**Kick-off: wheeled tunnel shotcrete machine with two rib erectors**

Tunnelling contractors have asked for one machine that sets steel ribs behind the face, lifts the crew who bolt them, and sprays the concrete. Today three machines swap places after every blast. Each order is for one contractor and one tunnel. Plan for six a year.

**Work at the face**
- Set both halves of an H-200 rib at once, up to 1,000 kg per erector.
- Ribs and spray must reach a crown 7.5 m above the road and walls 5 m either side of the centreline.
- Basket for two people with tools, 500 kg. Its floor stays within 2° of level as it rises.
- Spray 25 m³/h of wet mix with aggregate to 15 mm. Carry the accelerator, and make 20 m³/min of air at 7 bar on board.
- Truck mixers back up to the machine. Their chutes end 1.6 m above the road.

**Getting there**
- Drive in without mains: 6 km/h on the level, and up ramps of 1 in 8.
- In travel: 3.5 m wide, 4.2 m high and 19 m long at most, and under 40 t.

**Supply**
- The site allots 246 kW at 400 V, three-phase, behind a 500 A breaker, up to 80 m from the face.

**Conditions**
- Dripping water, rebound, caustic accelerator, rough floors and poor light.
- No load may drop and the machine may not roll if power or a hose fails.
- The concrete equipment follows EN 12001.

**Our shop**
We are steel fabricators: we cut, fold and weld plate and section, and turn and mill small pieces. Six machines a year pay for no moulds or press tools. No machine here can take a welded boom or frame for boring.

**Design reasoning**

## What hangs out over the face

The rib sets the size of the machine. With an erector at full reach, the rib sits 8.0 m ahead of the boom's foot: 1,000 kg × 9.81 × 8.0 m = 79 kN·m. The boom, head and gripper add about as much again by estimate, so I design for 160 kN·m per erector. The basket boom must carry 500 kg, the basket and the spray equipment at a similar distance. All of it has to fold into 19 m and pass a 3.5 m gap.

## Three booms, not four

Separate booms for ribs, people and nozzle would make four. At a spacing of 1,050 mm, the outer heads with their hoses already span about 3.0 m. A fourth boom would make it 4.0 m. So the spray arm hangs under the basket's floor and shares the central boom.

One-piece booms would be simpler, but an erector 2.5 m longer makes the machine 19.7 m long. Telescopes bring it to 17.2 m. The erectors have one stage of 2,500 mm. The central boom has two of 1,800 mm, because a single stage of 3,600 mm would need an inner boom longer than the 3.81 m there is from foot to basket pivot when closed.

## Boom sections and lift

The booms are boxes welded from S355 plate: 220 × 280, 170 × 220 and 120 × 160 mm. An erector's inner box has a modulus of 592 cm³. At the mouth shoe the rib gives 9.81 kN × 4.62 m = 45 kN·m, or 77 MPa. Own weight brings that to about 130 MPa by estimate. The central boom's smallest box works hardest: about 56 kN·m over 332 cm³ is 170 MPa, half of yield. Fatigue of the booms' welds has still to be worked out.

Bronze shoes as wide as the stage carry the load from web to web, and shims set the play to 0.3 mm.

Each lift cylinder has a 140 mm bore: 323 kN at 210 bar. On an erector its shortest lever is 580 mm, at −20°, which gives 188 kN·m. With the boom level it gives 249 kN·m. The central boom has 168 kN·m at its worst, at +50°, where the load has moved in.

## Swinging on two pins

A slewing ring needs a large machined seat, which we can't cut on a welded pedestal. The erectors need only ±35°, so each boom stands on a post between two Ø80 pins 620 mm apart. The boom's moment puts 160 / 0.62 = 260 kN on each. A 100 mm cylinder swings an erector with at least 33 kN·m pushing and 22 pulling. Standing 5° out of level asks for 160 × sin 5° = 14. Four 25 mm plates run from the pedestal through the deck to the frame rails' webs.

## Holding a half rib

The head pitches and yaws by cylinder. The gripper must roll ±90°, which suits a worm slew drive: it locks itself. The 63 mm jaw cylinder acts on a 191 mm lever and clamps the H-200 with 74 kN at the pads, which are ridged and hardened. The slew drive gives 6.5 kN·m, so the rib's balance point must stay within 6,500 / 9,810 = 0.66 m of the roll axis.

## A level basket with the nozzle under it

Two master cylinders at the boom's foot trade oil with the levelling cylinder, so the floor follows the lift without a sensor. A valve trims it, and a tilt switch stops the lift at 5°. Four ribs under the floor carry the spray arm back to the basket's cheeks.

The arm swings on the same type of slew drive, pitches ±30° and slides 1,125 mm. Two helical actuators aim the nozzle, and a 12 mm eccentric wobbles it to spread the jet.

## Pumping from the mixer

One 180 × 630 mm piston moves 16 l a stroke, but would deliver only half the time. Two take turns through a swing tube. A stroke takes 1.58 s and the shift 0.25 s, which gives 31.6 m³/h when full and 28 at 90 % filling. The 50 mm nozzle is over three times the largest stone.

A blockage at the 250 bar relief setting puts 250 × (100/180)² = 77 bar in the line. The 76 × 5.5 pipe then sees 7.7 × 65 / 11 = 46 MPa. The 45 kW pack can't hold full flow at full pressure: at 188 l/min it reaches about 144 bar, and above that the pump slows.

The hopper hangs in a notch in the low rear platform, with its grate at 1.44 m. The outlet bends aside, so a truck can back up to within about 0.5 m of the hopper.

## Carrier, wheels and jacks

Four wheel motors give 4 × 13.5 / 0.745 = 72 kN at the road. At 35 t, a 1 in 8 ramp with 3 % rolling drag takes 53 kN. The rear axle rocks ±4° on rough floors.

On its tyres alone the machine would be close to tipping at full reach, so it works on four jacks. A tipping sum for the machine on its jacks, with the booms swung to one side, is needed before release. The front pair lifts 515 kN against 370 kN for the whole machine with its loads. Pressure switches let the erectors and the boom's first stage run out only while both front jacks bear.

## Mains, hoses and stops

Two 45 kW packs, two 75 kW compressors and small drives are rated for 453 A together. The 240 mm² cable, 100 m long, winds on a hydraulic reel. A diesel drives the machine in.

The drives' ratings add up to the site's 246 kW, but losses come on top. With the large motors at 93 %, 8 kW for the small drives and 6 kW lost in the cable, full load would draw 240 / 0.93 + 8 + 6 = 272 kW. So a power limiter holds the pump of the booms' pack to 18 kW: (45 + 150 + 18) / 0.93 + 8 + 6 = 243 kW. Lifting one loaded erector at 3° a second takes 160 kN·m × 0.052 = 8.4 kW, before losses in pump and valves. The booms slow when several move at once.

Each erector has one sleeved bundle to a valve bank on its head, with a loop 150 mm longer than the stroke needs. The concrete, air and accelerator hoses hang from a chain on the central boom.

Over-centre valves hold the booms, and spring brakes hold the wheels. Axles, cylinders, slew drives, engine and switchgear are bought.

## Made from plate, section and bar

At six a year, plate is laser-cut, the thickest is flame-cut, covers are folded and frames are sawn from hollow section. Most hinge holes are reamed in line after welding, which replaces the boring mill, so both plates of a hinge stay open along one axis. Pins are turned from 42CrMo4, hardened and ground.

## Assembly and service

1. Weld, ream and paint the carrier.
2. Fit packs, axles and jacks, then the engine, compressors and cabinet.
3. Build the concrete pump on a bench and slide it in from the rear.
4. Build each telescope from the inside out, and pin on the central boom before the erectors.
5. Run hoses, flush, set valves and proof-load.

Hinge pins carry grease nipples. Bolted lids open the engine hood and the water box, and a hatch in the hopper's floor lets it be washed out.

## Check against the brief

- **Rib, 1,000 kg:** lift met at both ends of travel. Roll is met only with the balance point within 0.66 m of the roll axis. The contractor's rib drawing, not in yet, must show where it lies; further out, the gripper needs a stronger slew drive. Proof load to be tested.
- **Crown 7.5 m:** met. The gripper reaches 8.4 m, the nozzle's tilt axis 8.7 m.
- **Walls 5 m:** met by the nozzle, with 5.3 m at the highest lift. With their wrists straight and their heads as level as they go, the erectors reach 5 m out up to about 7 m above the road, but only 4.4 m at the highest lift. Whether the ribs need more up there must be asked of the contractor, with the tunnel's profile.
- **Basket 500 kg:** not shown yet. The moment of load, basket, spray arm and boom has to be summed over the lift's range, and set against the cylinder's 231 kN·m with the boom level and 168 kN·m at +50°. Proof load to be tested.
- **Level within 2°:** 0.8° expected, to be tested.
- **25 m³/h:** 28 expected, to be tested.
- **Air 20 m³/min:** met, 23. The accelerator has a 1,000 l tank.
- **Chute 1.6 m:** met while the jacks lift the rear by less than 150 mm. On the tyres the grate stands at 1.44 m.
- **6 km/h and 1 in 8:** met by calculation, 7 km/h.
- **Height and length:** met, 3.77 m and 17.2 m.
- **Width 3.5 m:** missed as hung. Carrier and booms take 3.0 m, but the spray hoses loop out to 2.2 m from the centreline and must be tied up for travel. Where to hold them, so that they stay within 1.75 m and don't kink, has to be worked out; the model has no straps or hooks for it.
- **Mass 40 t:** about 35 t by estimate, to be weighed.
- **Supply:** breaker and distance met, with 453 A at most and 100 m of cable. 246 kW is still open: the sum gives 243 kW with the limiter on the booms' pack and every other drive at full load, but on an assumed 93 %. The makers' figures must confirm it, or the limiter be set lower. The draw in real work is to be measured, and the limiter trimmed to it.
- **Holding on failure:** provided for by valves, worms and brakes, to be tested.
- **Conditions:** the machine has four lamps, a rocking axle and IP 65 cable entries on its cabinet. Sealing against water and rebound is to be tested. Caustic accelerator attacks aluminium, so the lamps, the basket's joystick box and all other exposed aluminium parts need another material or a coating that resists it.
- **EN 12001:** the shift lever is guarded, the grate has a safety switch and the blades run about 155 mm below it. Assessment still to be done.

Weak spots still to settle: only the operator keeps crossing booms apart, and an erector could crush the crew in the basket. So the basket's joystick box has an enabling switch: with crew aboard, the booms' valves have current only while one of them holds it. How far a boom runs on once it is let go has to be tested. A key beside the switch bridges it for spraying with the basket empty, and then the operator still has to keep the booms apart. The crew must turn the key back and take it out as they climb aboard: left turned, it leaves them unguarded. That stays open until a device cancels the bridge when someone boards, such as a switch on the basket's gate; the model doesn't have one. The hand levers on the valve banks also work without the switch, so that the crew can be brought down when the valves have no current, as long as a pump runs. If the mains fail, the diesel's pump can take over. But without control current the diesel stops too, and the over-centre valves hold the basket up. Before release it needs a way down with no pump running, such as a hand pump at the central valve bank; the model has none.

The basket's rail misses the 1,100 mm usual on work platforms: it stands 955 mm above the floor. Two harness eyes help, but before release the rail must go up by 145 mm, with its posts and the cheeks that hold it. There it reaches further into the way of an erector's head that swings across the basket, so how the erectors are kept clear of it has to be worked out first. The model has the rail at 955 mm.

design.py (build123d, millimetres) builds the pieces and their assembly, and ends with product, the parts list, where each made piece names the folder of its shop programs. Its other words: bodies: what moves as one, the first standing still; joins: how the copies of a body hold; joints: a tree, each at 0 in the pose drawn; stops: copies that meet at the end of a range; loops: pins that close a linkage; couples: gears, screws, belts and cables; cables: drawn only; order: each copy with the way it comes from, and how far; show: about six seconds of the product at work; carries: the load of its use; yearly: how many are made in a year; spec: the ratings, loads, sizes and flows of such a product; drives: what moves each axis; tools: tool points with their payload. Part 1 of 8:

FILE: design.py
"""Wheeled tunnel shotcrete machine with two rib erectors and a central boom for basket and spray arm.

+x is the machine's left, +y its rear; the front axle stands at y = 0. In a boom link's own frame X runs along the link and Z is up.
"""

import math
from collections import defaultdict, namedtuple
from contextlib import contextmanager

from build123d import *


Section = namedtuple("Section", "w h wall")  # hollow section; outside corner radius 2 x wall
Girder = namedtuple("Girder", "w h wall flange")  # box welded from two webs between two flanges
Fold = namedtuple("Fold", "line t r width")  # folded sheet: middle line, thickness, inside radius, length of the bends
Pipe = namedtuple("Pipe", "d wall")
Pin = namedtuple("Pin", "d grip")
Cap = namedtuple("Cap", "name d t bolt length")
Bush = namedtuple("Bush", "d seat flange length")
Boss = namedtuple("Boss", "d bush length")
Gland = namedtuple("Gland", "d bush length seal")  # a boss with a shaft seal (diameter, width) in front of its inner bush
# rear, front: (pin, eye width); guard: length of the rod's boot; within: the section whose bore guides its gland; foot: (place, height) of a foot at its gland
Ram = namedtuple("Ram", "bore rod closed stroke rear front guard within foot", defaults=(None, None))

# ---------------------------------------------------------------- fits, pins and bushes
PIN_PLAY, PRESS, SIDE_PLAY, WELD_GAP = 0.1, 0.06, 0.5, 0.4
EYE_PLAY = 1  # on each side of a wide cylinder eye, between two lugs that are welded on one by one
EDGE_BREAK = 0.3  # every laser- or flame-cut edge is broken at the bench, before welding and paint; drawn on the sheets with the most open edge
CLEARANCE = {4: 4.5, 6: 6.6, 8: 9, 10: 11, 12: 13.5, 16: 17.5, 20: 22}  # ISO 273, medium
PITCH = {4: 0.7, 6: 1, 8: 1.25, 10: 1.5, 12: 1.75, 16: 2, 20: 2.5}  # ISO 261, coarse
PIN_HEAD, PIN_COLLAR, PIN_HOLE_DEPTH, LEAD_IN = 10, 8, 34, 1  # head's height and overhang
RELIEF = (3, 0.3)  # width and depth of the grinding relief under a pin's head
SWING_PIN, FOOT_PIN = Pin(80, 160), Pin(80, 310)
WIDE_PIN, HOIST_PIN, LIFT_PIN = Pin(60, 310), Pin(60, 210), Pin(60, 190)
WRIST_PIN, LUG_PIN, TUBE_PIN, JACK_PIN, LEG_PIN = Pin(50, 210), Pin(50, 100), Pin(50, 220), Pin(50, 250), Pin(50, 190)
HEAD_PIN, ARM_PIN, LANCE_PIN, TAIL_PIN = Pin(40, 140), Pin(30, 160), Pin(30, 110), Pin(40, 170)
HINGE_PINS = {"Swing pin": SWING_PIN, "Foot pin": FOOT_PIN, "Wide pin": WIDE_PIN, "Hoist pin": HOIST_PIN, "Lift pin": LIFT_PIN, "Wrist pin": WRIST_PIN, "Lug pin": LUG_PIN}
PINS = {**HINGE_PINS, "Tube pin": TUBE_PIN, "Jack pin": JACK_PIN, "Leg pin": LEG_PIN, "Head pin": HEAD_PIN, "Arm pin": ARM_PIN, "Lance pin": LANCE_PIN, "Tail pin": TAIL_PIN}
PIN_FLAT, PIN_STOP, STOP_PLAY = 2, (36, 15, 10), 0.4  # a flat on a hinge pin's head lies against a block on the lug
NIPPLE, NIPPLE_PITCH, NIPPLE_DEPTH, GREASE_WAY, GREASE_REACH = 10, 1, 8, 5, 85  # M10 x 1, DIN 71412
BUSH_CLOSES = 0.1  # a bush's bore is turned so much larger, for what the press fit takes
LARGE_CAP, CAP, SMALL_CAP = Cap("Large pin cap", 100, 12, 16, 40), Cap("Pin cap", 76, 10, 12, 35), Cap("Small pin cap", 54, 10, 10, 25)
CAPS = {80: LARGE_CAP, 60: CAP, 50: CAP, 40: SMALL_CAP, 30: SMALL_CAP}
BUSH_FLANGE = 4.5
FOOT_BUSH, WIDE_BUSH, WRIST_BUSH = Bush(80, 90, 116, 34), Bush(60, 70, 96, 50), Bush(50, 60, 82, 40)
BUSHES = {FOOT_BUSH: "Foot bush", WIDE_BUSH: "Wide bush", WRIST_BUSH: "Wrist bush"}
FOOT_BOSS, WIDE_BOSS, WRIST_BOSS = Boss(120, FOOT_BUSH, 250), Boss(100, WIDE_BUSH, 250), Boss(86, WRIST_BUSH, 160)
THICK, PLATE = 25, 20  # the two plates of the booms' forks and lugs
WIDE_GAP, WRIST_GAP, LIFT_GAP, LUG_GAP = WIDE_PIN.grip - 2 * THICK, WRIST_PIN.grip - 2 * PLATE, LIFT_PIN.grip - 2 * PLATE, LUG_PIN.grip - 2 * PLATE
WIDE_EYE, WRIST_EYE, LUG_EYE = ((pin.d, gap - 2 * SIDE_PLAY) for pin, gap in ((WIDE_PIN, WIDE_GAP), (WRIST_PIN, WRIST_GAP), (LUG_PIN, LUG_GAP)))
HOIST_GAP, LUG_R = HOIST_PIN.grip - 2 * PLATE, 55
HOIST_EYE, LIFT_EYE = (HOIST_PIN.d, HOIST_GAP - 2 * EYE_PLAY), (LIFT_PIN.d, LIFT_GAP - 2 * EYE_PLAY)

# ---------------------------------------------------------------- hydraulic cylinders and slew drives
BAR, RELIEF_BAR = 210, 250  # working and relief pressure
BARREL = {50: 60, 63: 75, 80: 95, 100: 115, 125: 145, 140: 160}  # outside diameter for each bore, EN 10305-1
RAM_BASE, PISTON, GLAND_GAP, BOOT_GAP, EYE_RATIO = 20, 45, 10, 40, 1.8
VALVE_BLOCK = (70, 44, 24)  # over-centre valve on each barrel
GUIDE, GUIDE_PLAY, RAM_FOOT, RAM_FOOT_BOLTS = (40, 50), 1, (50, 180, 12), 150  # guide shoe: behind the gland's face, long
SLEW_BASE, SLEW_BASE_T, SLEW_D, SLEW_RING, SLEW_T = 350, 24, 310, 262, 110  # 9 inch worm slew drive
SLEW_FEET = [(x, y) for x in (-150, 150) for y in (-145, 0, 145)]
SLEW_PCD, SLEW_BOLTS, SLEW_WORM, SLEW_MOTOR = 225, 8, (90, 300, 165), (84, 150)  # worm housing: diameter, length, offset
SLEW_ENCODER = (58, 55)  # on the worm's free end

# ---------------------------------------------------------------- telescopes
OUTER, MIDDLE, INNER = Girder(220, 280, 10, 15), Girder(170, 220, 10, 15), Girder(120, 160, 10, 20)  # walls
ARM, LANCE = Section(160, 160, 10), Section(110, 110, 8)
COLLAR_WALL, COLLAR_LENGTH = 10, 200  # four plates round a mouth
LIP, LIP_T = 14, 16  # the rim round a telescope's mouth
PAD_T, SHIM_T, PAD_FROM_END, SIDE_PAD_X = IN / 2, 2, 55, 130  # every pad and shoe is shimmed to 0.3 of play
PAD_D, PAD_SPIGOT, PAD_SPIGOT_LENGTH, PAD_BOLT = 90, 40, 9, 10
SHOE_LENGTH, SHOE_BOLT_INSET, SCREW_HEAD, SCREW_SUNK = 4 * IN, 30, 22.4, 3  # shoes span a stage from web to web; ISO 10642 M10

# ---------------------------------------------------------------- pedestal and swing posts
DECK_TOP, DECK_T, DECK_HALF, DECK_FRONT, DECK_REAR = 1610, 12, 1400, -1300, 6300
PEDESTAL_HALF, PEDESTAL_TOP, PEDESTAL_DEPTH, PEDESTAL_BROW = 1300, 2830, 450, 70
BOOM_X, SWING_Y = 1050, -1600
WALL_BEHIND = DECK_FRONT - SWING_Y  # from a swing axis back to the pedestal's face
EAR_Z, EAR_T, EAR_R, SWING_LUG_T, SWING_LUG_R, SWING_LUG_HALF = (1800, 2420), 70, 95, 40, 105, 190
POST_REAR, POST_WEB = 120, 290
POST_BACK_WEB, POST_VENT = 145, (25, 40)  # a second web closes the post to a box; its vent: diameter, above the lower ear
EAR_CLAMPS = [(POST_REAR, y) for y in (-90, 90)]  # two holes hold an ear on the mill
FOOT, FOOT_R = (250, 2700), 125  # the boom's foot pin on its post
SWING_RAM_Z, SWING_ANCHOR, SWING_ARM_HEEL = 2160, (-200, 330), 50
BOOM_TAIL = -110

# ---------------------------------------------------------------- erectors
ERECTOR_SWING, ERECTOR_LIFT, ERECTOR_STROKE = (-35, 35), (-20, 50), 2500
HEAD_PITCH, WRIST_YAW, GRIPPER_ROLL, JAW_SWING = (-40, 40), (-40, 40), (-90, 90), (-25, 20)
ERECTOR_RAM_FOOT, ERECTOR_RAM_TOP, ERECTOR_SWING_ARM = (700, 2000), (2950, -225), (700, 290)
ERECTOR_MOUTH, ERECTOR_TAIL, ERECTOR_INNER, ERECTOR_RAM_PIN = 3450, 170, 3560, 115
TIP_AHEAD, TIP_LAP, TIP_R, TIP_ROD_PIN = 100, 220, 80, 110  # the head's pivot ahead of the inner boom's end
PITCH_ANCHOR, PITCH_ARM, HEAD_HOSE_WAY = (-60, -280), (850, -60), (735, -15)
HEAD_FRONT, HEAD_TOP, HEAD_KEEL, HEAD_DECK_REAR = 1080, 120, (200, -390), 170
NOSE, NOSE_LENGTH = Section(200, 170, 8), 1160
HAND_VALVE_X, HAND_VALVE, HAND_VALVE_FEET = 230, (300, 560, 240), [(-185, 0), (185, 0)]  # hangs outboard on the rib rest
COLUMN, COLUMN_X, YAW_FOOT = Section(180, 160, 12), 290, Section(220, 300, 12)
YAW_AXIS, WORM_LEAN = (540, 430), 55  # along and above the head; the roll motor points outward and down
YAW_ANCHOR, YAW_ARM, WRIST_FACE = (-640, 230), (20, 200), 130
GRIPPER_BEAM, GRIPPER_LENGTH, FLANGE_D = Section(160, 130, 10), 1100, 290
JAW_PIVOT, JAW_HEIGHT, JAW_GAP, JAW_TAIL, JAW_ANCHOR = 1020, 260, 200, (130, -200), (280, -145)  # the pads are parallel on an H-200 rib, and close over a smaller one
JAW_PAD, JAW_PAD_Z, JAW_TOOTH, JAW_BOLTS = (200, 150, 25), 170, 4, [(-45, 0), (45, 0)]
JAW_FACE = (WRIST_PIN.grip + 20, 170)
ErectorPose = namedtuple("ErectorPose", "swing lift out pitch yaw roll")
LEFT_POSE, RIGHT_POSE = ErectorPose(18.8, 10.4, 1850, -17, -3, -20), ErectorPose(-3, 8.8, 1100, -7, -13, 5)
ERECTOR_PAYLOAD = 1000

ERECTOR_SWING_RAM = Ram(100, 56, 675, 388, LIFT_EYE, LUG_EYE, 220)
ERECTOR_LIFT_RAM = Ram(140, 90, 2300, 955, HOIST_EYE, WIDE_EYE, 600)
ERECTOR_REACH_RAM = Ram(100, 70, ERECTOR_TAIL + ERECTOR_INNER - TIP_ROD_PIN - ERECTOR_RAM_PIN, ERECTOR_STROKE, (TUBE_PIN.d, OUTER.w - 2 * OUTER.wall - 1), (WRIST_PIN.d, MIDDLE.w - 2 * MIDDLE.wall - 1), 0, MIDDLE)
PITCH_RAM = Ram(100, 56, 735, 355, WIDE_EYE, WRIST_EYE, 0)
YAW_RAM = Ram(80, 45, 520, 275, WIDE_EYE, WRIST_EYE, 0)
JAW_RAM = Ram(63, 40, 770, 165, WRIST_EYE, LUG_EYE, 200)

# ---------------------------------------------------------------- central boom and basket
CENTRE_SWING, CENTRE_LIFT, CENTRE_STROKE = (-20, 20), (-30, 50), 1800  # each of two stages
CENTRE_RAM_FOOT, CENTRE_RAM_TOP, CENTRE_SWING_ARM = (400, 2000), (1820, -345), (480, 290)
CENTRE_MOUTH, MIDDLE_TAIL, MIDDLE_LENGTH, INNER_TAIL, INNER_LENGTH = 2700, 80, 2860, 120, 3690
STAGE_RAM_PIN, STAGE_RAM_Z, STAGE_ROD_PIN, STAGE_FOOT_X, TAIL_PIN_X = 700, -215, MIDDLE_LENGTH - 135, -150, 50
SLEEVE_LENGTH, BEYOND_PIVOT, HEAD_PIN_X, HEAD_VALVE_X, HEAD_PORT_X = 930, 80, -560, -330, -636  # the boom head, about the basket's pivot
LEVEL_ANCHOR, LEVEL_ARM = (-780, -185), (90, -250)
MASTER_FOOT, MASTER_TOP, MASTER_Y, MASTER_STOOL, MASTER_STOOL_LENGTH = (124, -167), (700, 0), 260, Section(140, 260, 16), 210  # about the boom's foot pin
STOOL_DROP = 40  # a stool spans the boom from flange to flange; on the post it lies so much lower, clear of the foot pin
FLOOR_TOP, BASKET_REAR, BASKET_SHOULDER, BASKET_NOSE, BASKET_HALF, NOSE_HALF = -935, -110, 790, 1120, 490, 100
COLUMN_FRONT, COLUMN_TOP, COLUMN_TOE = 330, 130, 600
KICK_T, KICK_HEIGHT = 4, 215
RAIL, RAIL_POST, RAIL_BEND = Pipe(40, 3), Pipe(32, 3), 100
BASKET_RAILS, RAIL_INSET, BASKET_POSTS = (-440, 0), 27, (90, 380, 690)
POLE, POLE_SOCKET, POLE_Z, POLE_SOCKET_LENGTH = Pipe(30, 2), Section(40, 40, 4.8), (-520, 390), 130
FLOOR_RIB, FLOOR_RIB_T, FLOOR_RIB_Y, FLOOR_RIB_X, CROSS_RIBS = 100, 15, 232, (-40, 990), (40, 520)  # a frame under the floor carries the spray arm back to the cheeks
GATE_SLEEVE, GATE_SLEEVE_LENGTH, REAR_POST_Y = Section(45, 45, 6), 80, -300  # the way in, on the right: a bar that lifts on two posts, and falls shut on two fixed sleeves
BASKET_PAYLOAD = 500
HARNESS_EYE, EYE_BOLT = (190, -600), 16  # one in each cheek
CENTRE_LIFT_ANGLE, MIDDLE_OUT, INNER_OUT = 13, 1325, 585

CENTRE_SWING_RAM = Ram(100, 56, 555, 235, LIFT_EYE, LUG_EYE, 130)
CENTRE_LIFT_RAM = Ram(140, 80, 1345, 935, WIDE_EYE, HOIST_EYE, 450)
FIRST_STAGE_RAM = Ram(80, 56, MIDDLE_TAIL + STAGE_ROD_PIN - STAGE_RAM_PIN, CENTRE_STROKE, LIFT_EYE, LUG_EYE, 0,
                      foot=(CENTRE_MOUTH + STAGE_FOOT_X - STAGE_RAM_PIN, -STAGE_RAM_Z - OUTER.h / 2 - COLLAR_WALL))
SECOND_STAGE_RAM = Ram(80, 56, INNER_TAIL + INNER_LENGTH - BEYOND_PIVOT + HEAD_PIN_X - TAIL_PIN_X, CENTRE_STROKE, (HEAD_PIN.d, INNER.w - 2 * INNER.wall - 1),
                       (TAIL_PIN.d, MIDDLE.w - 2 * MIDDLE.wall - 1), 0, INNER)  # its barrel rides with the inner boom, so no hose lies inside the telescope
LEVEL_RAM = Ram(100, 50, 640, 350, WRIST_EYE, LUG_EYE, 0)
MASTER_RAM = Ram(80, 40, 505, 280, LUG_EYE, LUG_EYE, 0)  # two of them trade oil with the levelling cylinder: the floor stays within 0.8 degrees of level

# ---------------------------------------------------------------- spray arm and nozzle
ARM_SWING, ARM_PITCH, LANCE_STROKE, NOZZLE_ROLL, NOZZLE_TILT = (-169, 75), (-30, 30), 1125, (-180, 180), (-100, 100)  # stowed at swing -169, beside the boom; above 25 degrees of lift the controller keeps it out at -160
ARM_AXIS_X, ARM_PIVOT = 880, (100, -150)  # the slew axis under the floor; the pitch pin from the turntable's underside
ARM_RAM_FOOT, ARM_RAM_TOP = (10, -180), (650, -160)
ARM_TAIL, ARM_MOUTH, ARM_RAM_PIN, LANCE_TAIL, LANCE_LENGTH, LANCE_ROD_PIN = -70, 1650, 90, 125, 1605, 45
ACTUATOR_D, ACTUATOR_LENGTH, ACTUATOR_BASE, ACTUATOR_BASE_T, ACTUATOR_OUT = 150, 180, 176, 20, 116  # helical rotary actuator
ACTUATOR_FEET, ACTUATOR_PCD = 144, 84
HEAD_T, TILT_AXIS, SHELF_Z = 16, 125, 90  # the tilt axis from the roll actuator's face
ORBIT_HALF, ORBIT_WIDTH, ORBIT_DROP, ECCENTRIC = 135, 150, 85, 12
ECCENTRIC_D, ECCENTRIC_LENGTH = 72, 56
MOTOR_D, MOTOR_LENGTH, MOTOR_PILOT, MOTOR_BOLTS, MOTOR_FLANGE_T, MOTOR_SHAFT, MOTOR_SHAFT_LENGTH = 84, 150, 82.5, 106.4, 14, 25, 45  # orbital motor, SAE A flange
BALL_BORE, BALL_D, BALL_SEAT, BALL_WIDTH, BALL_RING = 20, 29, 35, 16, 12  # spherical plain bearing GE 20, ISO 12240-1
WOBBLE_D, NOZZLE_DROP, HANGERS = 30, 140, (-115, -50)
TORQUE_PIN, TORQUE_PIN_Z, TORQUE_PIN_X, FORK_PLAY = 20, -50, (-60, 14), 1  # runs in a fork under the ball, and keeps the nozzle from swinging round
KEEPER, KEEPER_T, KEEPER_BORE, KEEPER_BOLTS = (68, 44), 3, 32, [(-27, 0), (27, 0)]
KEY, KEY_AT, KEYWAY_TOP = (8, 3, 32), 11, 15.8  # DIN 6885, 8 x 7 x 32: width, height above the shaft, length
HOLDER, HOLDER_X, SET_BOLTS = Pipe(116, IN / 2), (-160, -5), (-56, 0, 56)
NOZZLE_BODY, NOZZLE_X, NOZZLE_TIP_LENGTH, NOZZLE_MOUTH = Pipe(90, 12.5), (-450, 20), 400, 50
AIR_RING_X, AIR_RING_D, AIR_RING_LENGTH, AIR_GALLERY, AIR_JETS, AIR_JET_D = -330, 140, 70, (108, 36), 6, 9  # gallery and jets
Tail = namedtuple("Tail", "thread pitch flats barb bore angle")
AIR_TAIL, ACCELERATOR_TAIL, TAIL_LENGTH, TAIL_IN = Tail(33.25, 2.309, 41, 38, 26, 20), Tail(21, 1.814, 30, 26, 14, -50), 70, 13  # G 1 and G 1/2, ISO 228
TAILS = {"Air tail": AIR_TAIL, "Hose tail": ACCELERATOR_TAIL}
ARM_SWING_ANGLE, ARM_PITCH_ANGLE, LANCE_OUT, NOZZLE_TILT_ANGLE = ARM_SWING[0], 3, 130, -52
HOSE_PAYLOAD = 60

ARM_PITCH_RAM = Ram(80, 45, 545, 195, WIDE_EYE, LUG_EYE, 0)
LANCE_RAM = Ram(50, 36, LANCE_TAIL + LANCE_LENGTH - LANCE_ROD_PIN - ARM_RAM_PIN, LANCE_STROKE, (ARM_PIN.d, ARM.w - 2 * ARM.wall - 1), (LANCE_PIN.d, LANCE.w - 2 * LANCE.wall - 1), 0, LANCE)

# ---------------------------------------------------------------- chassis and running gear
WHEELBASE, TYRE_D, TYRE_W, TRACK_HALF, RIM_D, TYRE_LUGS = 4000, 1490, 430, 1165, 635, 22  # 16.00-25
AXLE_Z, KINGPIN_X, STEER = TYRE_D / 2, 830, (-30, 30)
AXLE_PAD_Z, AXLE_BOLTS, AXLE_BEAM, WHEEL_MOTOR = 130, (120, 380), 200, (270, 100, 140)  # motor: diameter, where it starts, its port
PENDULUM, PENDULUM_T, PENDULUM_TOP = 4, 40, 1400  # the rear axle rocks so many degrees
STEER_ARM, STEER_ANCHOR, STEER_STUD, TIE_ROD_D = 280, (130, 300), 40, 50
HUB_FACE, HUB_D, WHEEL_PCD, WHEEL_BOLTS, RIM_DISC_T = 340, 340, 420, 10, 16
STEER_RAM = Ram(80, 40, 555, 295, (STEER_STUD, 40), (STEER_STUD, 40), 0)
FRAME, FRAME_X, FRAME_JOINT = Section(200, 500, 16), 430, 4400
DECK_UNDER = DECK_TOP - DECK_T
FRAME_UNDER = DECK_UNDER - FRAME.h
CROSS, CROSS_Y, BEARER, BEARER_Y = Section(200, 300, 12), (-300, 900, 4700, 6100), Section(100, 100, 6), (-700, 900, 3040, 4970, 6200)
DECK_JOINT, ENGINE_WELL, SKIRT_UNDER, WHEEL_ARCH = 1700, (260, 1950, 3400), 1480, (340, 1575)
JACK_BEAM, JACK, LEG = Section(220, 530, 12), Section(250, 250, 15), Section(190, 190, 15)  # walls
JACK_Y, JACK_X, JACK_UNDER, JACK_TOP, JACK_STROKE, JACK_RAISED = (-1110, 5160), 1220, 560, 1490, 520, 320  # a foot reaches 200 below the tyres
FOOT_PLATE, LEG_LENGTH, LEG_PIN_Z, JACK_PIN_Z = 320, 1030, 75, 1430
LEG_PADS, JACK_PORT, JACK_RIB, JACK_RIB_Y = (PAD_FROM_END, 245), (68, 44), (55, 620), 60  # two rows of pads, from the leg's top; the way of hose and lead in the cap: place, size
JACK_RAM = Ram(125, 80, JACK_PIN_Z - JACK_RAISED - THICK - LEG_PIN_Z, JACK_STROKE, (JACK_PIN.d, JACK.w - 2 * JACK.wall - 1), (LEG_PIN.d, LEG.w - 2 * LEG.wall - 1), 0, LEG)
GUARD_Y, GUARD_HALF, GUARD_UNDER, GUARD_CHAMFER = -1420, 610, 930, 130
LAMP_X, LAMP_Z, LAMP = 900, 1345, (290, 200, 230)
SIDE_BOX_Y, SIDE_BOX_UNDER, SIDE_BOX_T, STEP_PANEL, STEP, STEP_Z = (980, 2960), 460, 8, 480, (260, 95), (540, 860, 1190)
PANEL_T, PANEL_POST, PANEL_GAP = 3, Section(80, 60, 6), 6
BOX_BEARER, BOX_BEARER_X = Section(60, 80, 6), 665  # one under a side box's floor, beside the units' inner feet; one on it, along the posts
AXLE_STOOL, FOOT_T = Section(300, 180, 12), 8  # FOOT_T: the feet of bolted units
DECK_WAY, DECK_SLOT, SKIRT_WAY = 140, (-325, -215, 3815, 4660), (-325, 325, 1500, 1592)  # hoses and cables run under the deck, between the rails
DECK_WAYS = [(0, -700), (260, -600), (-270, 1175), (260, 1600), (-1100, JACK_Y[0]), (1100, JACK_Y[0]), (260, 3900), (0, 5300), (650, 5140)]
CONCRETE, AIR, BUNDLE, ARM_BUNDLE, WRIST_BUNDLE, TWIN, COOLANT = 90, 52, 48, 40, 30, 16, 50  # across: concrete hose; DN 38 air hose; sleeved bundles; one drive's twin hose; radiator hose
SUCTION, TRAVEL, PRESSURE, LEAD, HARNESS = 66, 36, 24, 10, 16  # DN 50, DN 25 and DN 19 hoses; 4 x 2.5 mm2; 2 x 10 mm2 with the bus
MAINS, COMPRESSOR_CABLE, PACK_CABLE, BATTERY_CABLE = 66, 36, 28, 17  # 3 x 240, 4 x 50, 4 x 25 and 1 x 70 mm2

# ---------------------------------------------------------------- on the deck
HOSE_PORTS, HOSE_PORT_Z, HOSE_PORT, CENTRE_PORT_AT, CENTRE_PORT = (-350, 350), 2450, (190, 260), (150, 2070), (120, 180)
PEDESTAL_RIBS, VALVE_X, VALVE_WINDOW, VALVE_WAY_IN = (-1290, -930, -230, 230, 930, 1290), (-735, 0, 735), 350, 200
TIE_TOP, TIE_UNDER, TIE_REAR = 2250, 1140, -760  # plates that carry the booms' moment from the pedestal into the rails' webs
VALVE_BANK, VALVE_FEET = (330, 200, 260), (270, 250)
TOP_BOX, JUNCTION_BOX, JUNCTION_AT = (390, 300, 350), (380, 320, 320), (850, 960)
DRIVER_X, DRIVER_Y, DRIVER_FLOOR, SHEET_T = (600, 1300), (-780, 800), 2040, 4
HAND_HOLE = (1130, 1270, 1690, 1830)  # in the ends of the driver's deck
SEAT_BOX_Y, SEAT_BOX_TOP, CONSOLE_Y, CONSOLE_TOP = (130, 700), 2380, (-760, -420), 2700
CANOPY_POST, CANOPY_X, CANOPY_Y, CANOPY_EAVE, CANOPY_TOP, CANOPY_TIP, ROOF_T = Section(80, 80, 6), 1345, (100, 950), 3510, 3760, 210, 6
DECK_RAIL_Z, DECK_RAIL_Y, DECK_POSTS, CANOPY_BARS = 2640, (-720, 3520), (1810, 3110), (2640, 3200, 3480)
OIL_TANK = (440, 1100, 1100, 1950, 2560)  # x, x, y, y, top
STUB, STUB_Z, STUB_X, STUB_Y = Pipe(60.3, 5), (1520, 1680), 600, (1300, 1600, 1870)  # DN 50 suction stubs of the diesel's pumps and the two packs
BAFFLE_X, BAFFLE_HEIGHT, OIL_DRAIN, PLUG, PLUG_PITCH = 690, 620, (950, 1500), 20, 1.5
STAND, STAND_X, STAND_Y, STAND_TOP, STAND_T = Section(80, 80, 6), (400, 1220), (2100, 4050), 2740, 12
TANK, TANK_R, TANK_WALL, TANK_NECK = (700, 1850, 900), 170, 8, (260, 60, -480)  # neck: diameter, height, place along the tank
STRAP_W, STRAP_T, STRAP_Y = 60, 4, (-150, 560)
STRAP_PAD, STRAP_SQUEEZE = 8, 1.5  # a rubber pad under each strap keeps it tight
TANK_STOP, TANK_STOP_T, TANK_STOP_PLAY = (300, 60, 300), 8, 1  # a channel at each end of the tank: wide, deep, high
COMPRESSOR, COMPRESSOR_X, COMPRESSOR_Y, COMPRESSOR_DOORS = (880, 2000, 1350), -850, (260, 2390), (120, 90)  # the doors' distance from foot and roof
PLINTH, PLINTH_HOLES = Section(200, 200, 12), (760, 70)  # three bearers lift the compressors' doors clear of the delivery pipe
ENGINE_Y, ENGINE_FEET, RADIATOR_Y = 2850, (590, 900), 3600
MOUNT_D, MOUNT_HEIGHT, MOUNT_BOLTS, MOUNT_FLANGE = 65, 45, 130, (70, 160)  # the diesel's four flanged rubber mounts
HOOD_HALF, HOOD_Y, HOOD_TOP, HOOD_FLANGE = 335, (1850, 3800), 2480, 50
SERVICE_LID, LID_SCREWS, HOOD_OPENING = (380, 590), [(x, y) for x in (-100, 100) for y in (-273, 273)], (340, 510)  # on the engine's hood and the pump's water box
HOOD_LIDS, SIDE_LID = ((90, 2620), (0, 3460)), (2470, 480)  # over the air cleaner and the oil filler, the radiator's cap, and the dipstick and filters
EXHAUST, EXHAUST_AT, EXHAUST_STUB, EXHAUST_CLIP = Pipe(100, 2), (-150, 3020), 2560, 90  # the soot filter's outlet stands through the hood
EXHAUST_BEND, EXHAUST_LINE = 200, [(0, 0), (0, 300), (330, 630), (560, 630)]  # up and to the rear, over the compressors
REEL_Y, REEL_Z, REEL_D, REEL_X, REEL_T, REEL_DRUM, CABLE_COIL_D = 5030, 2470, 1500, (890, 1280), 8, Pipe(610, 8), 1400
REEL_GUARD_Y, REEL_GUARD_TOP, REEL_GUARD_X = (4840, 5820), 2920, 1310
REEL_HOOP, REEL_HOOP_X = [(6000, DECK_UNDER), (6000, 2900), (5500, 3370), (4950, 3370)], (740, 1310)
DUCT_X, DUCT_Y = (-280, 1100), 5600  # takes the mains across the deck
CABINET_Y, CABINET_X, CABINET_TOP, CABINET_T = (3600, 4700), (-1250, -800), 2950, 3
BOARD, BOARD_HOLES, BOARD_SOCKETS, BOARD_T, STANDOFF = (140, 100), (128, 88), [(-55, 2), (55, -18)], 1.6, 12
LINE, LINE_X, LINE_Y, LINE_Z, LINE_CLAMPS = Pipe(76, 5.5), -1345, (-1295, 4705), 1710, (-500, 2100, 4400)  # DN 65 delivery pipe
LINE_BORE, LINE_LIP, LINE_LIP_T, LINE_END, LINE_BAR = LINE.d - 2 * LINE.wall, 89, 15, 50, 77  # DN 65 coupling end; LINE_BAR: against a blockage
COUPLING_D, COUPLING_LENGTH, COUPLING_EARS, GASKET_SEAT, FERRULE, FERRULE_LENGTH = 120, 56, [(0, -72), (0, 72)], (100, 21), 100, 170
CLAMP_BLOCK, CLAMP_BOLTS, CLAMP_CAP = (108, 50), [(-46, 0), (46, 0)], 50

# ---------------------------------------------------------------- rear platform and concrete pump
LOW_Y, LOW_TOP, LOW_T, LOW_BEAM, LOW_EDGE, HANGER_Y = (5950, 8250), 540, 10, Section(200, 200, 12), Section(100, 200, 8), 6120
PLATFORM_HANGER = AXLE_STOOL  # narrower than a frame rail, so that all four walls are welded to it
DOSING_X, DOSING_Y, DOSING_TOP, SCREEN_TOP, SCREEN_REAR = (760, 1390), (6450, 8230), 1950, 2980, 7780
PUMP_Y, PUMP_Z = 8050, 700  # the hopper's front wall, inside; the cylinders' axes, so low that a truck mixer's chute reaches the grate
HEAVY, HOPPER_NOTCH = 40, 295  # the walls that the pistons' force pulls on; half of the platform's notch, in which the hopper hangs
PUMP_BORE, PUMP_STROKE, PUMP_TUBE_D, PUMP_TUBE_LENGTH, PISTON_LENGTH = 180, 630, 220, 780, 100
TUBE_SPIGOT, SPIGOT_PLAY, SPIGOT_SHORT = 208, 0.5, 0.2  # a cylinder's shoulder bears on the hopper's wall, and its spigot ends just short of the spectacle plate
HOPPER_WALL = HEAVY - 1  # it sets the squeeze of the cylinders' O-rings, so both faces are ground, from plate without minus tolerance (EN 10029 class C)
SWING_RADIUS, SWING_ANGLE = 230, 30  # of the swing tube
PUMP_HALF, SHAFT_Z = SWING_RADIUS * math.sin(math.radians(SWING_ANGLE)), SWING_RADIUS * math.cos(math.radians(SWING_ANGLE))
HOPPER_LENGTH, HOPPER_T, HOPPER_BOTTOM, HOPPER_KNEE, HOPPER_RIM, HOPPER_FLANGE = 640, 10, (240, -190), (500, 330), 725, 70
WATER_BOX, WATER_BOX_HALF, TIE_RODS = 300, 300, (520, 190)  # each stay is tightened to 80 kN
BOX_SIDE, BOX_FLOOR, BOX_RIM, BOX_FLANGE, BOX_T, BOX_DRAIN_Z = 228, -115, 190, 295, 10, -80  # the water box's trough
HOPPER_RIB, HOPPER_RIB_END, HOPPER_RIB_Z, OUTLET_RIB, OUTLET_RIB_Y = 220, 60, 172, 130, 177  # a rib across the back wall and one down each side of the outlet take its thrust to the shell
S_PIPE, S_ANGLE, S_START, S_INLET, S_STUB = Pipe(194, 12), 36, 62, 120, 130
AGITATOR_Z, AGITATOR_R, SHIFT_ARM, SHIFT_ANCHOR = 455, 120, 190, (-530, 365)  # the blades stay 150 under the grate, as EN 12001 asks
BLADE, BLADE_PITCH, MOTOR_SEAT_T = (130, 44), 30, 12
SHAFT_GLAND, AGITATOR_GLAND = Gland(140, FOOT_BUSH, 180, (120, 13)), Gland(105, WRIST_BUSH, 160, (85, 10))
SPLINE_MODULE, SPLINE_TEETH, SPLINE_ANGLE, SPLINE_PLAY, SHAFT_HUB = 2, 37, 25, 0.1, (120, 100)  # hobbed involute splines
JOURNAL_D, JOURNAL_LENGTH, SPECTACLE_T, CORD, CORD_DEPTH, CORD_WIDTH = 200, 90, 24.6, 5, 4, 6.5  # CORD: O-rings and their grooves
HATCH_D, HATCH_WAY, HATCH_PCD, HATCH_GASKET, HATCH_SQUEEZE, HOPPER_HATCH_X = 300, 200, 256, 4, 0.6, 430
DRIVE_BORE, DRIVE_ROD, DRIVE_FLANGE, DRIVE_BOLTS = 100, 63, 190, 146
SHIFT_BRACKET, SHIFT_GUSSET, SHIFT_GUARD_X, SHIFT_GUARD_Y, SHIFT_GUARD_Z = 160, (-690, -80, -175), -350, (-700, 240), (113, 530)  # gusset: from, to, its edge beside the cylinder
TAKE_UP, SPRING_SQUEEZE, STUD_LENGTH, STUD_IN = 6, 4, 90, 30  # the nut on the swing shaft squeezes the rubber spring, and takes up the cutting ring's wear
SHIFT_RAM = Ram(63, 40, 434, 192, LUG_EYE, LUG_EYE, 0)  # the ends of its stroke stop the swing tube on the two ports


# ================================================================ sketches and features that many pieces share
def outline(rounds):
    """A face whose edge runs counter-clockwise round corners (x, y) and circles (x, y, r); a negative r is a hollow."""
    rounds = [(Vector(c[0], c[1]), c[2] if len(c) > 2 else 0) for c in rounds]
    runs = []
    for (a, ra), (b, rb) in zip(rounds, rounds[1:] + rounds[:1]):
        way = (b - a).normalized().rotate(Axis.Z, math.degrees(math.asin((ra - rb) / (b - a).length)))
        out = Vector(way.Y, -way.X)
        runs.append((a + out * ra, b + out * rb, way))
    with BuildSketch() as sketch:
        with BuildLine():
            for (start, end, way), (following, _, _) in zip(runs, runs[1:] + runs[:1]):
                Line(start, end)
                if (following - end).length > 1e-6:
                    TangentArc(end, following, tangent=way)
        make_face()
    return sketch.sketch


def rectangle(x0, x1, y0, y1, r=0):
    return outline([(x0 + r, y0 + r, r), (x1 - r, y0 + r, r), (x1 - r, y1 - r, r), (x0 + r, y1 - r, r)])


def centred(w, h, r=0):
    return rectangle(-w / 2, w / 2, -h / 2, h / 2, r)


def corner(section):
    return 2 * section.wall


def hollow(section):
    """A pipe's or hollow section's cross-section, square to X."""
    with BuildSketch(Plane.YZ) as sketch:
        if isinstance(section, Pipe):
            Circle(section.d / 2)
            Circle(section.d / 2 - section.wall, mode=Mode.SUBTRACT)
        else:
            RectangleRounded(section.w, section.h, corner(section))
            RectangleRounded(section.w - 2 * section.wall, section.h - 2 * section.wall, corner(section) - section.wall, mode=Mode.SUBTRACT)
    return sketch.sketch


def turned(profile):
    with BuildPart() as part:
        revolve(half_section(profile), Axis.Z)
    return part.part


def bore_of(section):
    """Width and height inside a hollow section or a girder."""
    return section.w - 2 * section.wall, section.h - 2 * (section.flange if isinstance(section, Girder) else section.wall)


def half_section(points):
    """Half of a turned piece's section, from (diameter, z) points."""
    return Plane.XZ * outline([(d / 2, z) for d, z in points])


def discs(points, d, plane=Plane.XY):
    with BuildSketch(plane) as sketch:
        with Locations(*points):
            Circle(d / 2)
    return sketch.sketch


def holes(points, d, plane=Plane.XY, reach=1500):
    """Holes right through the piece that is being built."""
    extrude(discs(points, d, plane), reach, both=True, mode=Mode.SUBTRACT)


def block(x0, x1, y0, y1, z0, z1, r=0, mode=Mode.ADD):
    extrude(Plane.XY.offset(z0) * rectangle(x0, x1, y0, y1, r), z1 - z0, dir=(0, 0, 1), mode=mode)


def rod(d, start, end, mode=Mode.ADD):
    way = Vector(end) - Vector(start)
    extrude(discs([(0, 0)], d, Plane(start, z_dir=way)), way.length, dir=way.normalized(), mode=mode)


def ring_of(count, pcd, first=0):
    return [(pcd / 2 * math.cos(a), pcd / 2 * math.sin(a)) for a in (math.radians(first + 360 * k / count) for k in range(count))]


def grid(w, h):
    return [(x * w / 2, y * h / 2) for x in (-1, 1) for y in (-1, 1)]


def lug(pin, root, r):
    """A lug that hangs below the line y = 0, from root[0] to root[1] along it."""
    return outline([(root[1], 0), (root[0], 0), (*pin, r)])


def lower(points):
    """The same points, with the second coordinate turned over."""
    return [(p[0], -p[1], *p[2:]) for p in points]


def turns_of(points):
    """For each inner corner of a polyline: the corner, the way in, the way out and the angle between them."""
    points = [Vector(p) for p in points]
    ways = [(b - a).normalized() for a, b in zip(points, points[1:])]
    return [(p, a, b, a.get_angle(b)) for p, a, b in zip(points[1:], ways, ways[1:])]


def bend_radii(fold):
    return fold.r if isinstance(fold.r, tuple) else (fold.r,) * (len(fold.line) - 2)


def folded(fold):
    """The section of a folded sheet, from its middle line."""
    half, line = fold.t / 2, [Vector(p) for p in fold.line]
    right, left = [], []
    for (p, a, b, angle), r in zip(turns_of(line), bend_radii(fold)):
        centre = p + (b - a).normalized() * (r + half) / math.cos(math.radians(angle / 2))
        radii = (r + fold.t, -r) if a.cross(b).Z > 0 else (-r, r + fold.t)
        right.append((centre.X, centre.Y, radii[0]))
        left.append((centre.X, centre.Y, radii[1]))
    ends = [[tuple(p + (q - p).normalized().cross(Vector(0, 0, side)) * half)[:2] for side in (-1, 1)] for p, q in ((line[0], line[1]), (line[-1], line[-2]))]
    return outline([*ends[0], *right, *ends[1], *left[::-1]])


def cut(sketch, depth):
    """Cuts a sketch out, depth to each side of its plane."""
    extrude(sketch, depth, both=True, mode=Mode.SUBTRACT)


def break_edges(part, t):
    """Chamfers the outline and the windows of the sheet that is being built, on both of its sides. t: its thickness."""
    normals = defaultdict(list)
    for face in part.faces():
        for edge in face.edges():
            normals[edge].append(face.normal_at(edge @ 0.5))
    chamfer([edge for edge, ways in normals.items() if abs(ways[0].dot(ways[-1])) < 0.01 and abs(edge.length - t) > 0.01], EDGE_BREAK)


def slots(points, length, width, plane=Plane.XY):
    with BuildSketch(plane) as sketch:
        with Locations(*points):
            SlotOverall(length, width)
    return sketch.sketch


def bent_pipe(points, pipe=RAIL, radius=RAIL_BEND):
    with BuildPart() as part:
        with BuildLine() as path:
            FilletPolyline(*points, radius=radius)
        with BuildSketch(Plane(points[0], z_dir=Vector(points[1]) - Vector(points[0]))):
            Circle(pipe.d / 2)
            Circle(pipe.d / 2 - pipe.wall, mode=Mode.SUBTRACT)
        sweep(path=path.line)
    return part.part


def sawn(section, length):
    with BuildPart() as part:
        extrude(hollow(section), length)
    return part.part


COPE = 12  # a post ends so far from its rail's axis


def rail_post(length, coped):
    """length: between the rails' axes, or from the floor; the rails lie along Y."""
    with BuildPart() as post:
        start = COPE if coped == 2 else 0
        extrude(Pos(start) * hollow(RAIL_POST), length - COPE - start)
        holes([(length, 0), (0, 0)][:coped], RAIL.d, Plane.XZ)
    return post.part


# ================================================================ pins, bushes and bosses
def pin_profile(pin):
    d, head = pin.d - PIN_PLAY, pin.d + 2 * PIN_COLLAR
    return [(0, -pin.grip), (d - 2 * LEAD_IN, -pin.grip), (d, LEAD_IN - pin.grip), (d, 0), (head, 0), (head, PIN_HEAD - LEAD_IN), (head - 2 * LEAD_IN, PIN_HEAD), (0, PIN_HEAD)]


def grease_depth(pin):
    """Where the grease leaves a hinge pin: in a cylinder's eye, or between two bushes, which it flushes outward."""
    return min(pin.grip / 2, GREASE_REACH)


def headed_pin(pin):
    """The head bears on z = 0; the far end is tapped for the cap's bolt. A hinge pin has a flat against turning, and is drilled for grease."""
    with BuildPart() as part:
        revolve(half_section(pin_profile(pin)), Axis.Z)
        revolve(Plane.XZ * rectangle((pin.d - PIN_PLAY) / 2 - RELIEF[1], pin.d, -RELIEF[0], 0), Axis.Z, mode=Mode.SUBTRACT)
        rod(CAPS[pin.d].bolt, (0, 0, -pin.grip), (0, 0, PIN_HOLE_DEPTH - pin.grip), Mode.SUBTRACT)
        if pin in HINGE_PINS.values():
            block(pin.d / 2 + PIN_FLAT, pin.d, -pin.d, pin.d, 0, PIN_HEAD, mode=Mode.SUBTRACT)
            rod(NIPPLE, (0, 0, PIN_HEAD), (0, 0, PIN_HEAD - NIPPLE_DEPTH), Mode.SUBTRACT)
            rod(NIPPLE - NIPPLE_PITCH, (0, 0, PIN_HEAD), (0, 0, -grease_depth(pin) - GREASE_WAY), Mode.SUBTRACT)
            rod(GREASE_WAY, (0, 0, -grease_depth(pin)), (0, pin.d, -grease_depth(pin)), Mode.SUBTRACT)
    return part.part


def make_pin_stop():
    length, w, t = PIN_STOP
    with BuildPart() as stop:
        block(0, w, -length / 2, length / 2, 0, t)
    return stop.part


GREASE_NIPPLE_D = 10  # thread, major diameter
GREASE_NIPPLE_DEEP = 5.5  # length of the thread
GREASE_NIPPLE_AF = 11  # hexagon, across flats
GREASE_NIPPLE_BODY = 3  # height of the hexagon
GREASE_NIPPLE_ANGLE = 0  # the head's lean from the thread's axis
GREASE_NIPPLE_Z = 3  # height at which the head's axis leaves the thread's
GREASE_NIPPLE_OUT = 0  # along the head's axis to its foot
GREASE_NIPPLE_HEAD = 6.5  # diameter of the head's bead, which the coupler grips


def make_grease_nipple():
    lean = math.radians(GREASE_NIPPLE_ANGLE)
    along = (math.sin(lean), 0, math.cos(lean))
    with BuildPart() as nipple:
        Cylinder(GREASE_NIPPLE_D / 2, GREASE_NIPPLE_DEEP, align=(Align.CENTER, Align.CENTER, Align.MAX))
        chamfer(nipple.edges().group_by(Axis.Z)[0], 0.6)
        with BuildSketch():
            RegularPolygon(GREASE_NIPPLE_AF / 2, 6, major_radius=False, rotation=30)  # a flat faces +x
        extrude(amount=GREASE_NIPPLE_BODY)
        with BuildSketch(Plane(origin=(0, 0, GREASE_NIPPLE_Z), x_dir=(along[2], 0, -along[0]), z_dir=(0, -1, 0))):  # half the head
            f = GREASE_NIPPLE_OUT
            Polygon((0, 0), (3, 0), (3, f), (2.45, f + 1.4), (2.45, f + 2.8), (GREASE_NIPPLE_HEAD / 2, f + 3.8), (GREASE_NIPPLE_HEAD / 2, f + 4.9), (1.6, f + 7.5), (0, f + 7.5), align=None)
        revolve(axis=Axis((0, 0, GREASE_NIPPLE_Z), along))
        with Locations(Plane(origin=(0, 0, GREASE_NIPPLE_Z), x_dir=(along[2], 0, -along[0]), z_dir=along).offset(GREASE_NIPPLE_OUT + 7.5)):
            Cylinder(1, 1, mode=Mode.SUBTRACT)
            with Locations((0, 0, -0.9)):
                Sphere(0.9)  # the ball that closes it
        with Locations((0, 0, -GREASE_NIPPLE_DEEP)):
            Cylinder(1.25, GREASE_NIPPLE_DEEP + GREASE_NIPPLE_Z, align=(Align.CENTER, Align.CENTER, Align.MIN), mode=Mode.SUBTRACT)
    return nipple.part


def tube_profile(d, bore, z0, z1, edge=LEAD_IN):
    return [(bore, z0), (d - 2 * edge, z0), (d, z0 + edge), (d, z1 - edge), (d - 2 * edge, z1), (bore, z1)]


def pin_cap(cap):
    with BuildPart() as part:
        revolve(half_section(tube_profile(cap.d, CLEARANCE[cap.bolt], 0, cap.t)), Axis.Z)
    return part.part


def bush_profile(bush):
    d, bore = bush.seat + PRESS, bush.d + BUSH_CLOSES
    return [(bore, -bush.length), (d - 2 * LEAD_IN, -bush.length), (d, LEAD_IN - bush.length), (d, 0), (bush.flange, 0), (bush.flange, BUSH_FLANGE),
            (bore + 2 * LEAD_IN, BUSH_FLANGE), (bore, BUSH_FLANGE - LEAD_IN)]


def flanged_bush(bush):
    with BuildPart() as part:
        revolve(half_section(bush_profile(bush)), Axis.Z)
    return part.part


def boss_tube(boss):
    with BuildPart() as part:
        revolve(half_section(tube_profile(boss.d - WELD_GAP, boss.bush.seat, -boss.length / 2, boss.length / 2)), Axis.Z)
    return part.part


def make_swing_pin():
    return headed_pin(SWING_PIN)


def make_foot_pin():
    return headed_pin(FOOT_PIN)


def make_wide_pin():
    return headed_pin(WIDE_PIN)


def make_hoist_pin():
    return headed_pin(HOIST_PIN)


def make_lift_pin():
    return headed_pin(LIFT_PIN)


def make_wrist_pin():
    return headed_pin(WRIST_PIN)


def make_lug_pin():
    return headed_pin(LUG_PIN)


def make_tube_pin():
    return headed_pin(TUBE_PIN)


def make_jack_pin():
    return headed_pin(JACK_PIN)


def make_leg_pin():
    return headed_pin(LEG_PIN)


def make_head_pin():
    return headed_pin(HEAD_PIN)


def make_arm_pin():
    return headed_pin(ARM_PIN)


def make_lance_pin():
    return headed_pin(LANCE_PIN)


def make_large_pin_cap():
    return pin_cap(LARGE_CAP)


def make_pin_cap():
    return pin_cap(CAP)


def make_small_pin_cap():
    """Its screw is sunk, so that the tail pin's cap passes between the middle and the outer boom."""
    with BuildPart() as cap:
        extrude(discs([(0, 0)], SMALL_CAP.d), SMALL_CAP.t)
        with Locations((0, 0, SMALL_CAP.t)):
            CounterSinkHole(CLEARANCE[SMALL_CAP.bolt] / 2, SCREW_HEAD / 2, counter_sink_angle=90)
    return cap.part


def make_foot_bush():
    return flanged_bush(FOOT_BUSH)


def make_wide_bush():
    return flanged_bush(WIDE_BUSH)


def make_wrist_bush():
    return flanged_bush(WRIST_BUSH)


def make_foot_boss():
    return boss_tube(FOOT_BOSS)


def make_wide_boss():
    return boss_tube(WIDE_BOSS)


def make_wrist_boss():
    return boss_tube(WRIST_BOSS)


def make_tail_pin():
    return headed_pin(TAIL_PIN)


# ================================================================ slide pads and collars
def make_mouth_pad():
    with BuildPart() as pad:
        revolve(half_section(tube_profile(PAD_D, PAD_BOLT, 0, PAD_T)), Axis.Z)
    return pad.part

TAIL_PAD_PROFILE = [(0, -PAD_SPIGOT_LENGTH), (PAD_SPIGOT - 2 * LEAD_IN, -PAD_SPIGOT_LENGTH), (PAD_SPIGOT + PRESS, LEAD_IN - PAD_SPIGOT_LENGTH), (PAD_SPIGOT + PRESS, 0),
                    (PAD_D, 0), (PAD_D, PAD_T - LEAD_IN), (PAD_D - 2 * LEAD_IN, PAD_T), (0, PAD_T)]


def make_tail_pad():
    with BuildPart() as pad:
        revolve(half_section(TAIL_PAD_PROFILE), Axis.Z)
    return pad.part


def make_pad_shim():
    with BuildPart() as shim:
        extrude(discs([(0, 0)], PAD_D), SHIM_T)
        holes([(0, 0)], PAD_SPIGOT + 1)
    return shim.part


def shoe_bolts(stage, x=0):
    return [(x, side * (stage.w / 2 - SHOE_BOLT_INSET)) for side in (-1, 1)]


def shoe(stage, t, hole, sunk=False):
    """As wide as the stage that it carries, so that its load goes from web to web. X runs along the boom."""
    with BuildPart() as part:
        extrude(centred(SHOE_LENGTH, stage.w), t)
        with Locations(*[(x, y, t) for x, y in shoe_bolts(stage)]):
            if sunk:
                CounterSinkHole(hole / 2, SCREW_HEAD / 2 + SCREW_SUNK, counter_sink_angle=90)
            else:
                Hole(hole / 2)
    return part.part


def make_wide_tail_shoe():
    return shoe(MIDDLE, PAD_T, CLEARANCE[PAD_BOLT], sunk=True)


def make_narrow_tail_shoe():
    return shoe(INNER, PAD_T, CLEARANCE[PAD_BOLT], sunk=True)


def make_wide_mouth_shoe():
    return shoe(MIDDLE, PAD_T, PAD_BOLT)


def make_narrow_mouth_shoe():
    return shoe(INNER, PAD_T, PAD_BOLT)


def make_wide_shim():
    return shoe(MIDDLE, SHIM_T, CLEARANCE[PAD_BOLT])


def make_narrow_shim():
    return shoe(INNER, SHIM_T, CLEARANCE[PAD_BOLT])


def pad_holes(x, d):
    holes([(x, 0)], d)
    holes([(x, 0)], d, Plane.XZ)


def strip(x0, x1, width, t, *drilled):
    """A girder's web or flange, or a plate that doubles it. drilled: (points, diameter)."""
    with BuildPart() as part:
        extrude(rectangle(x0, x1, -width / 2, width / 2), t / 2, both=True)
        for points, d in drilled:
            holes(points, d)
    return part.part


def web_of(girder, x0, x1, *drilled):
    return strip(x0, x1, bore_of(girder)[1], girder.wall, *drilled)


def flange_of(girder, x0, x1, *drilled):
    return strip(x0, x1, girder.w, girder.flange, *drilled)


def side_bolt(mouth):
    return [(mouth - PAD_FROM_END, 0)], CLEARANCE[PAD_BOLT]


def mouth_bolts(stage, mouth):
    return shoe_bolts(stage, mouth - PAD_FROM_END), CLEARANCE[PAD_BOLT]


SIDE_PAD_SEAT, RAM_FOOT_HOLES = ([(SIDE_PAD_X, 0)], PAD_SPIGOT), [(0, -RAM_FOOT_BOLTS / 2), (0, RAM_FOOT_BOLTS / 2)]


def make_outer_collar():
    """A collar's side; the telescope's mouth is at x = 0."""
    return strip(-COLLAR_LENGTH, 0, OUTER.h, COLLAR_WALL, side_bolt(0))


def make_outer_collar_cap():
    return strip(-COLLAR_LENGTH, 0, OUTER.w + 2 * COLLAR_WALL, COLLAR_WALL, mouth_bolts(MIDDLE, 0), ([(STAGE_FOOT_X, y) for _, y in RAM_FOOT_HOLES], 12))


def make_middle_collar():
    return strip(-COLLAR_LENGTH, 0, MIDDLE.h, COLLAR_WALL, side_bolt(0))


def make_middle_collar_cap():
    return strip(-COLLAR_LENGTH, 0, MIDDLE.w + 2 * COLLAR_WALL, COLLAR_WALL, mouth_bolts(INNER, 0))


def lip(girder):
    w, h = girder.w + 2 * COLLAR_WALL, girder.h + 2 * COLLAR_WALL
    with BuildPart() as part:
        extrude(centred(w + 2 * LIP, h + 2 * LIP, LIP), LIP_T / 2, both=True)
        cut(centred(w + WELD_GAP, h + WELD_GAP), LIP_T)
    return part.part


def make_outer_lip():
    return lip(OUTER)


def make_middle_lip():
    return lip(MIDDLE)


def make_arm_collar():
    return strip(-COLLAR_LENGTH, 0, ARM.h, COLLAR_WALL, side_bolt(0))


def make_arm_collar_cap():
    return strip(-COLLAR_LENGTH, 0, ARM.w + 2 * COLLAR_WALL, COLLAR_WALL, side_bolt(0))


# ================================================================ bought: bolts, cylinders, slew drives
HEXAGON = {4: (7, 2.8), 6: (10, 4), 8: (13, 5.3), 10: (16, 6.4), 12: (18, 7.5), 16: (24, 10), 20: (30, 12.5)}  # ISO 4017: across flats, head


def make_bolt(d, length):
    flats, head = HEXAGON[d]
    with BuildPart() as bolt:
        with BuildSketch():
            RegularPolygon(flats / 2, 6, major_radius=False)
        extrude(amount=head)
        rod(d, (0, 0, 0), (0, 0, -length))
    return bolt.part


def make_shoe_screw():
    with BuildPart() as screw:
        revolve(half_section([(0, -25), (PAD_BOLT, -25), (PAD_BOLT, (PAD_BOLT - SCREW_HEAD) / 2), (SCREW_HEAD, 0), (0, 0)]), Axis.Z)
        with BuildSketch():
            RegularPolygon(3, 6, major_radius=False)
        extrude(amount=-3.6, mode=Mode.SUBTRACT)
    return screw.part


def neck(eye):
    return eye[0] * EYE_RATIO / 2 + 5


def valve_top(ram):
    """Inside a telescope the valve is let into the cylinder's base."""
    top = BARREL[ram.bore] / 2 + VALVE_BLOCK[2]
    return min(top, bore_of(ram.within)[1] / 2 - 2 * GUIDE_PLAY) if ram.within else top


def ram_eye(x, eye, toward, stem):
    pin, width = eye
    rod(pin * EYE_RATIO, (x, -width / 2, 0), (x, width / 2, 0))
    rod(min(stem, width - 2, pin * EYE_RATIO - 10), (x, 0, 0), (x + toward * (neck(eye) + 1), 0, 0))
    holes([(x, 0)], pin, Plane.XZ)


def make_barrel(ram):
    """The rear pin lies along Y at the origin; the rod points to +X."""
    start, front, tube = neck(ram.rear), ram.closed - neck(ram.front) - GLAND_GAP - BOOT_GAP * bool(ram.guard), BARREL[ram.bore]
    with BuildPart() as barrel:
        rod(tube, (start, 0, 0), (front, 0, 0))
        chamfer(barrel.edges().filter_by(GeomType.CIRCLE), 3)
        block(start + 1, start + VALVE_BLOCK[0], -VALVE_BLOCK[1] / 2, VALVE_BLOCK[1] / 2, 0, valve_top(ram))
        if ram.within:
            extrude(Plane.YZ.offset(front - GUIDE[0]) * centred(*(size - 2 * GUIDE_PLAY for size in bore_of(ram.within)), max(12, ram.within.wall)), -GUIDE[1], dir=(1, 0, 0))
        if ram.foot:
            (x, height), (length, width, t) = ram.foot, RAM_FOOT
            block(x - length / 2, x + length / 2, -width / 2, width / 2, -height, t - height)
            block(x - length / 2, x + length / 2, -tube / 3, tube / 3, -height, 0)
            holes([(x, y) for _, y in RAM_FOOT_HOLES], CLEARANCE[12])
        ram_eye(0, ram.rear, 1, ram.bore)
        rod(ram.bore, (start + RAM_BASE, 0, 0), (start + RAM_BASE + PISTON + ram.stroke, 0, 0), Mode.SUBTRACT)
        rod(ram.rod + 0.2, (start + RAM_BASE, 0, 0), (front, 0, 0), Mode.SUBTRACT)
    return barrel.part
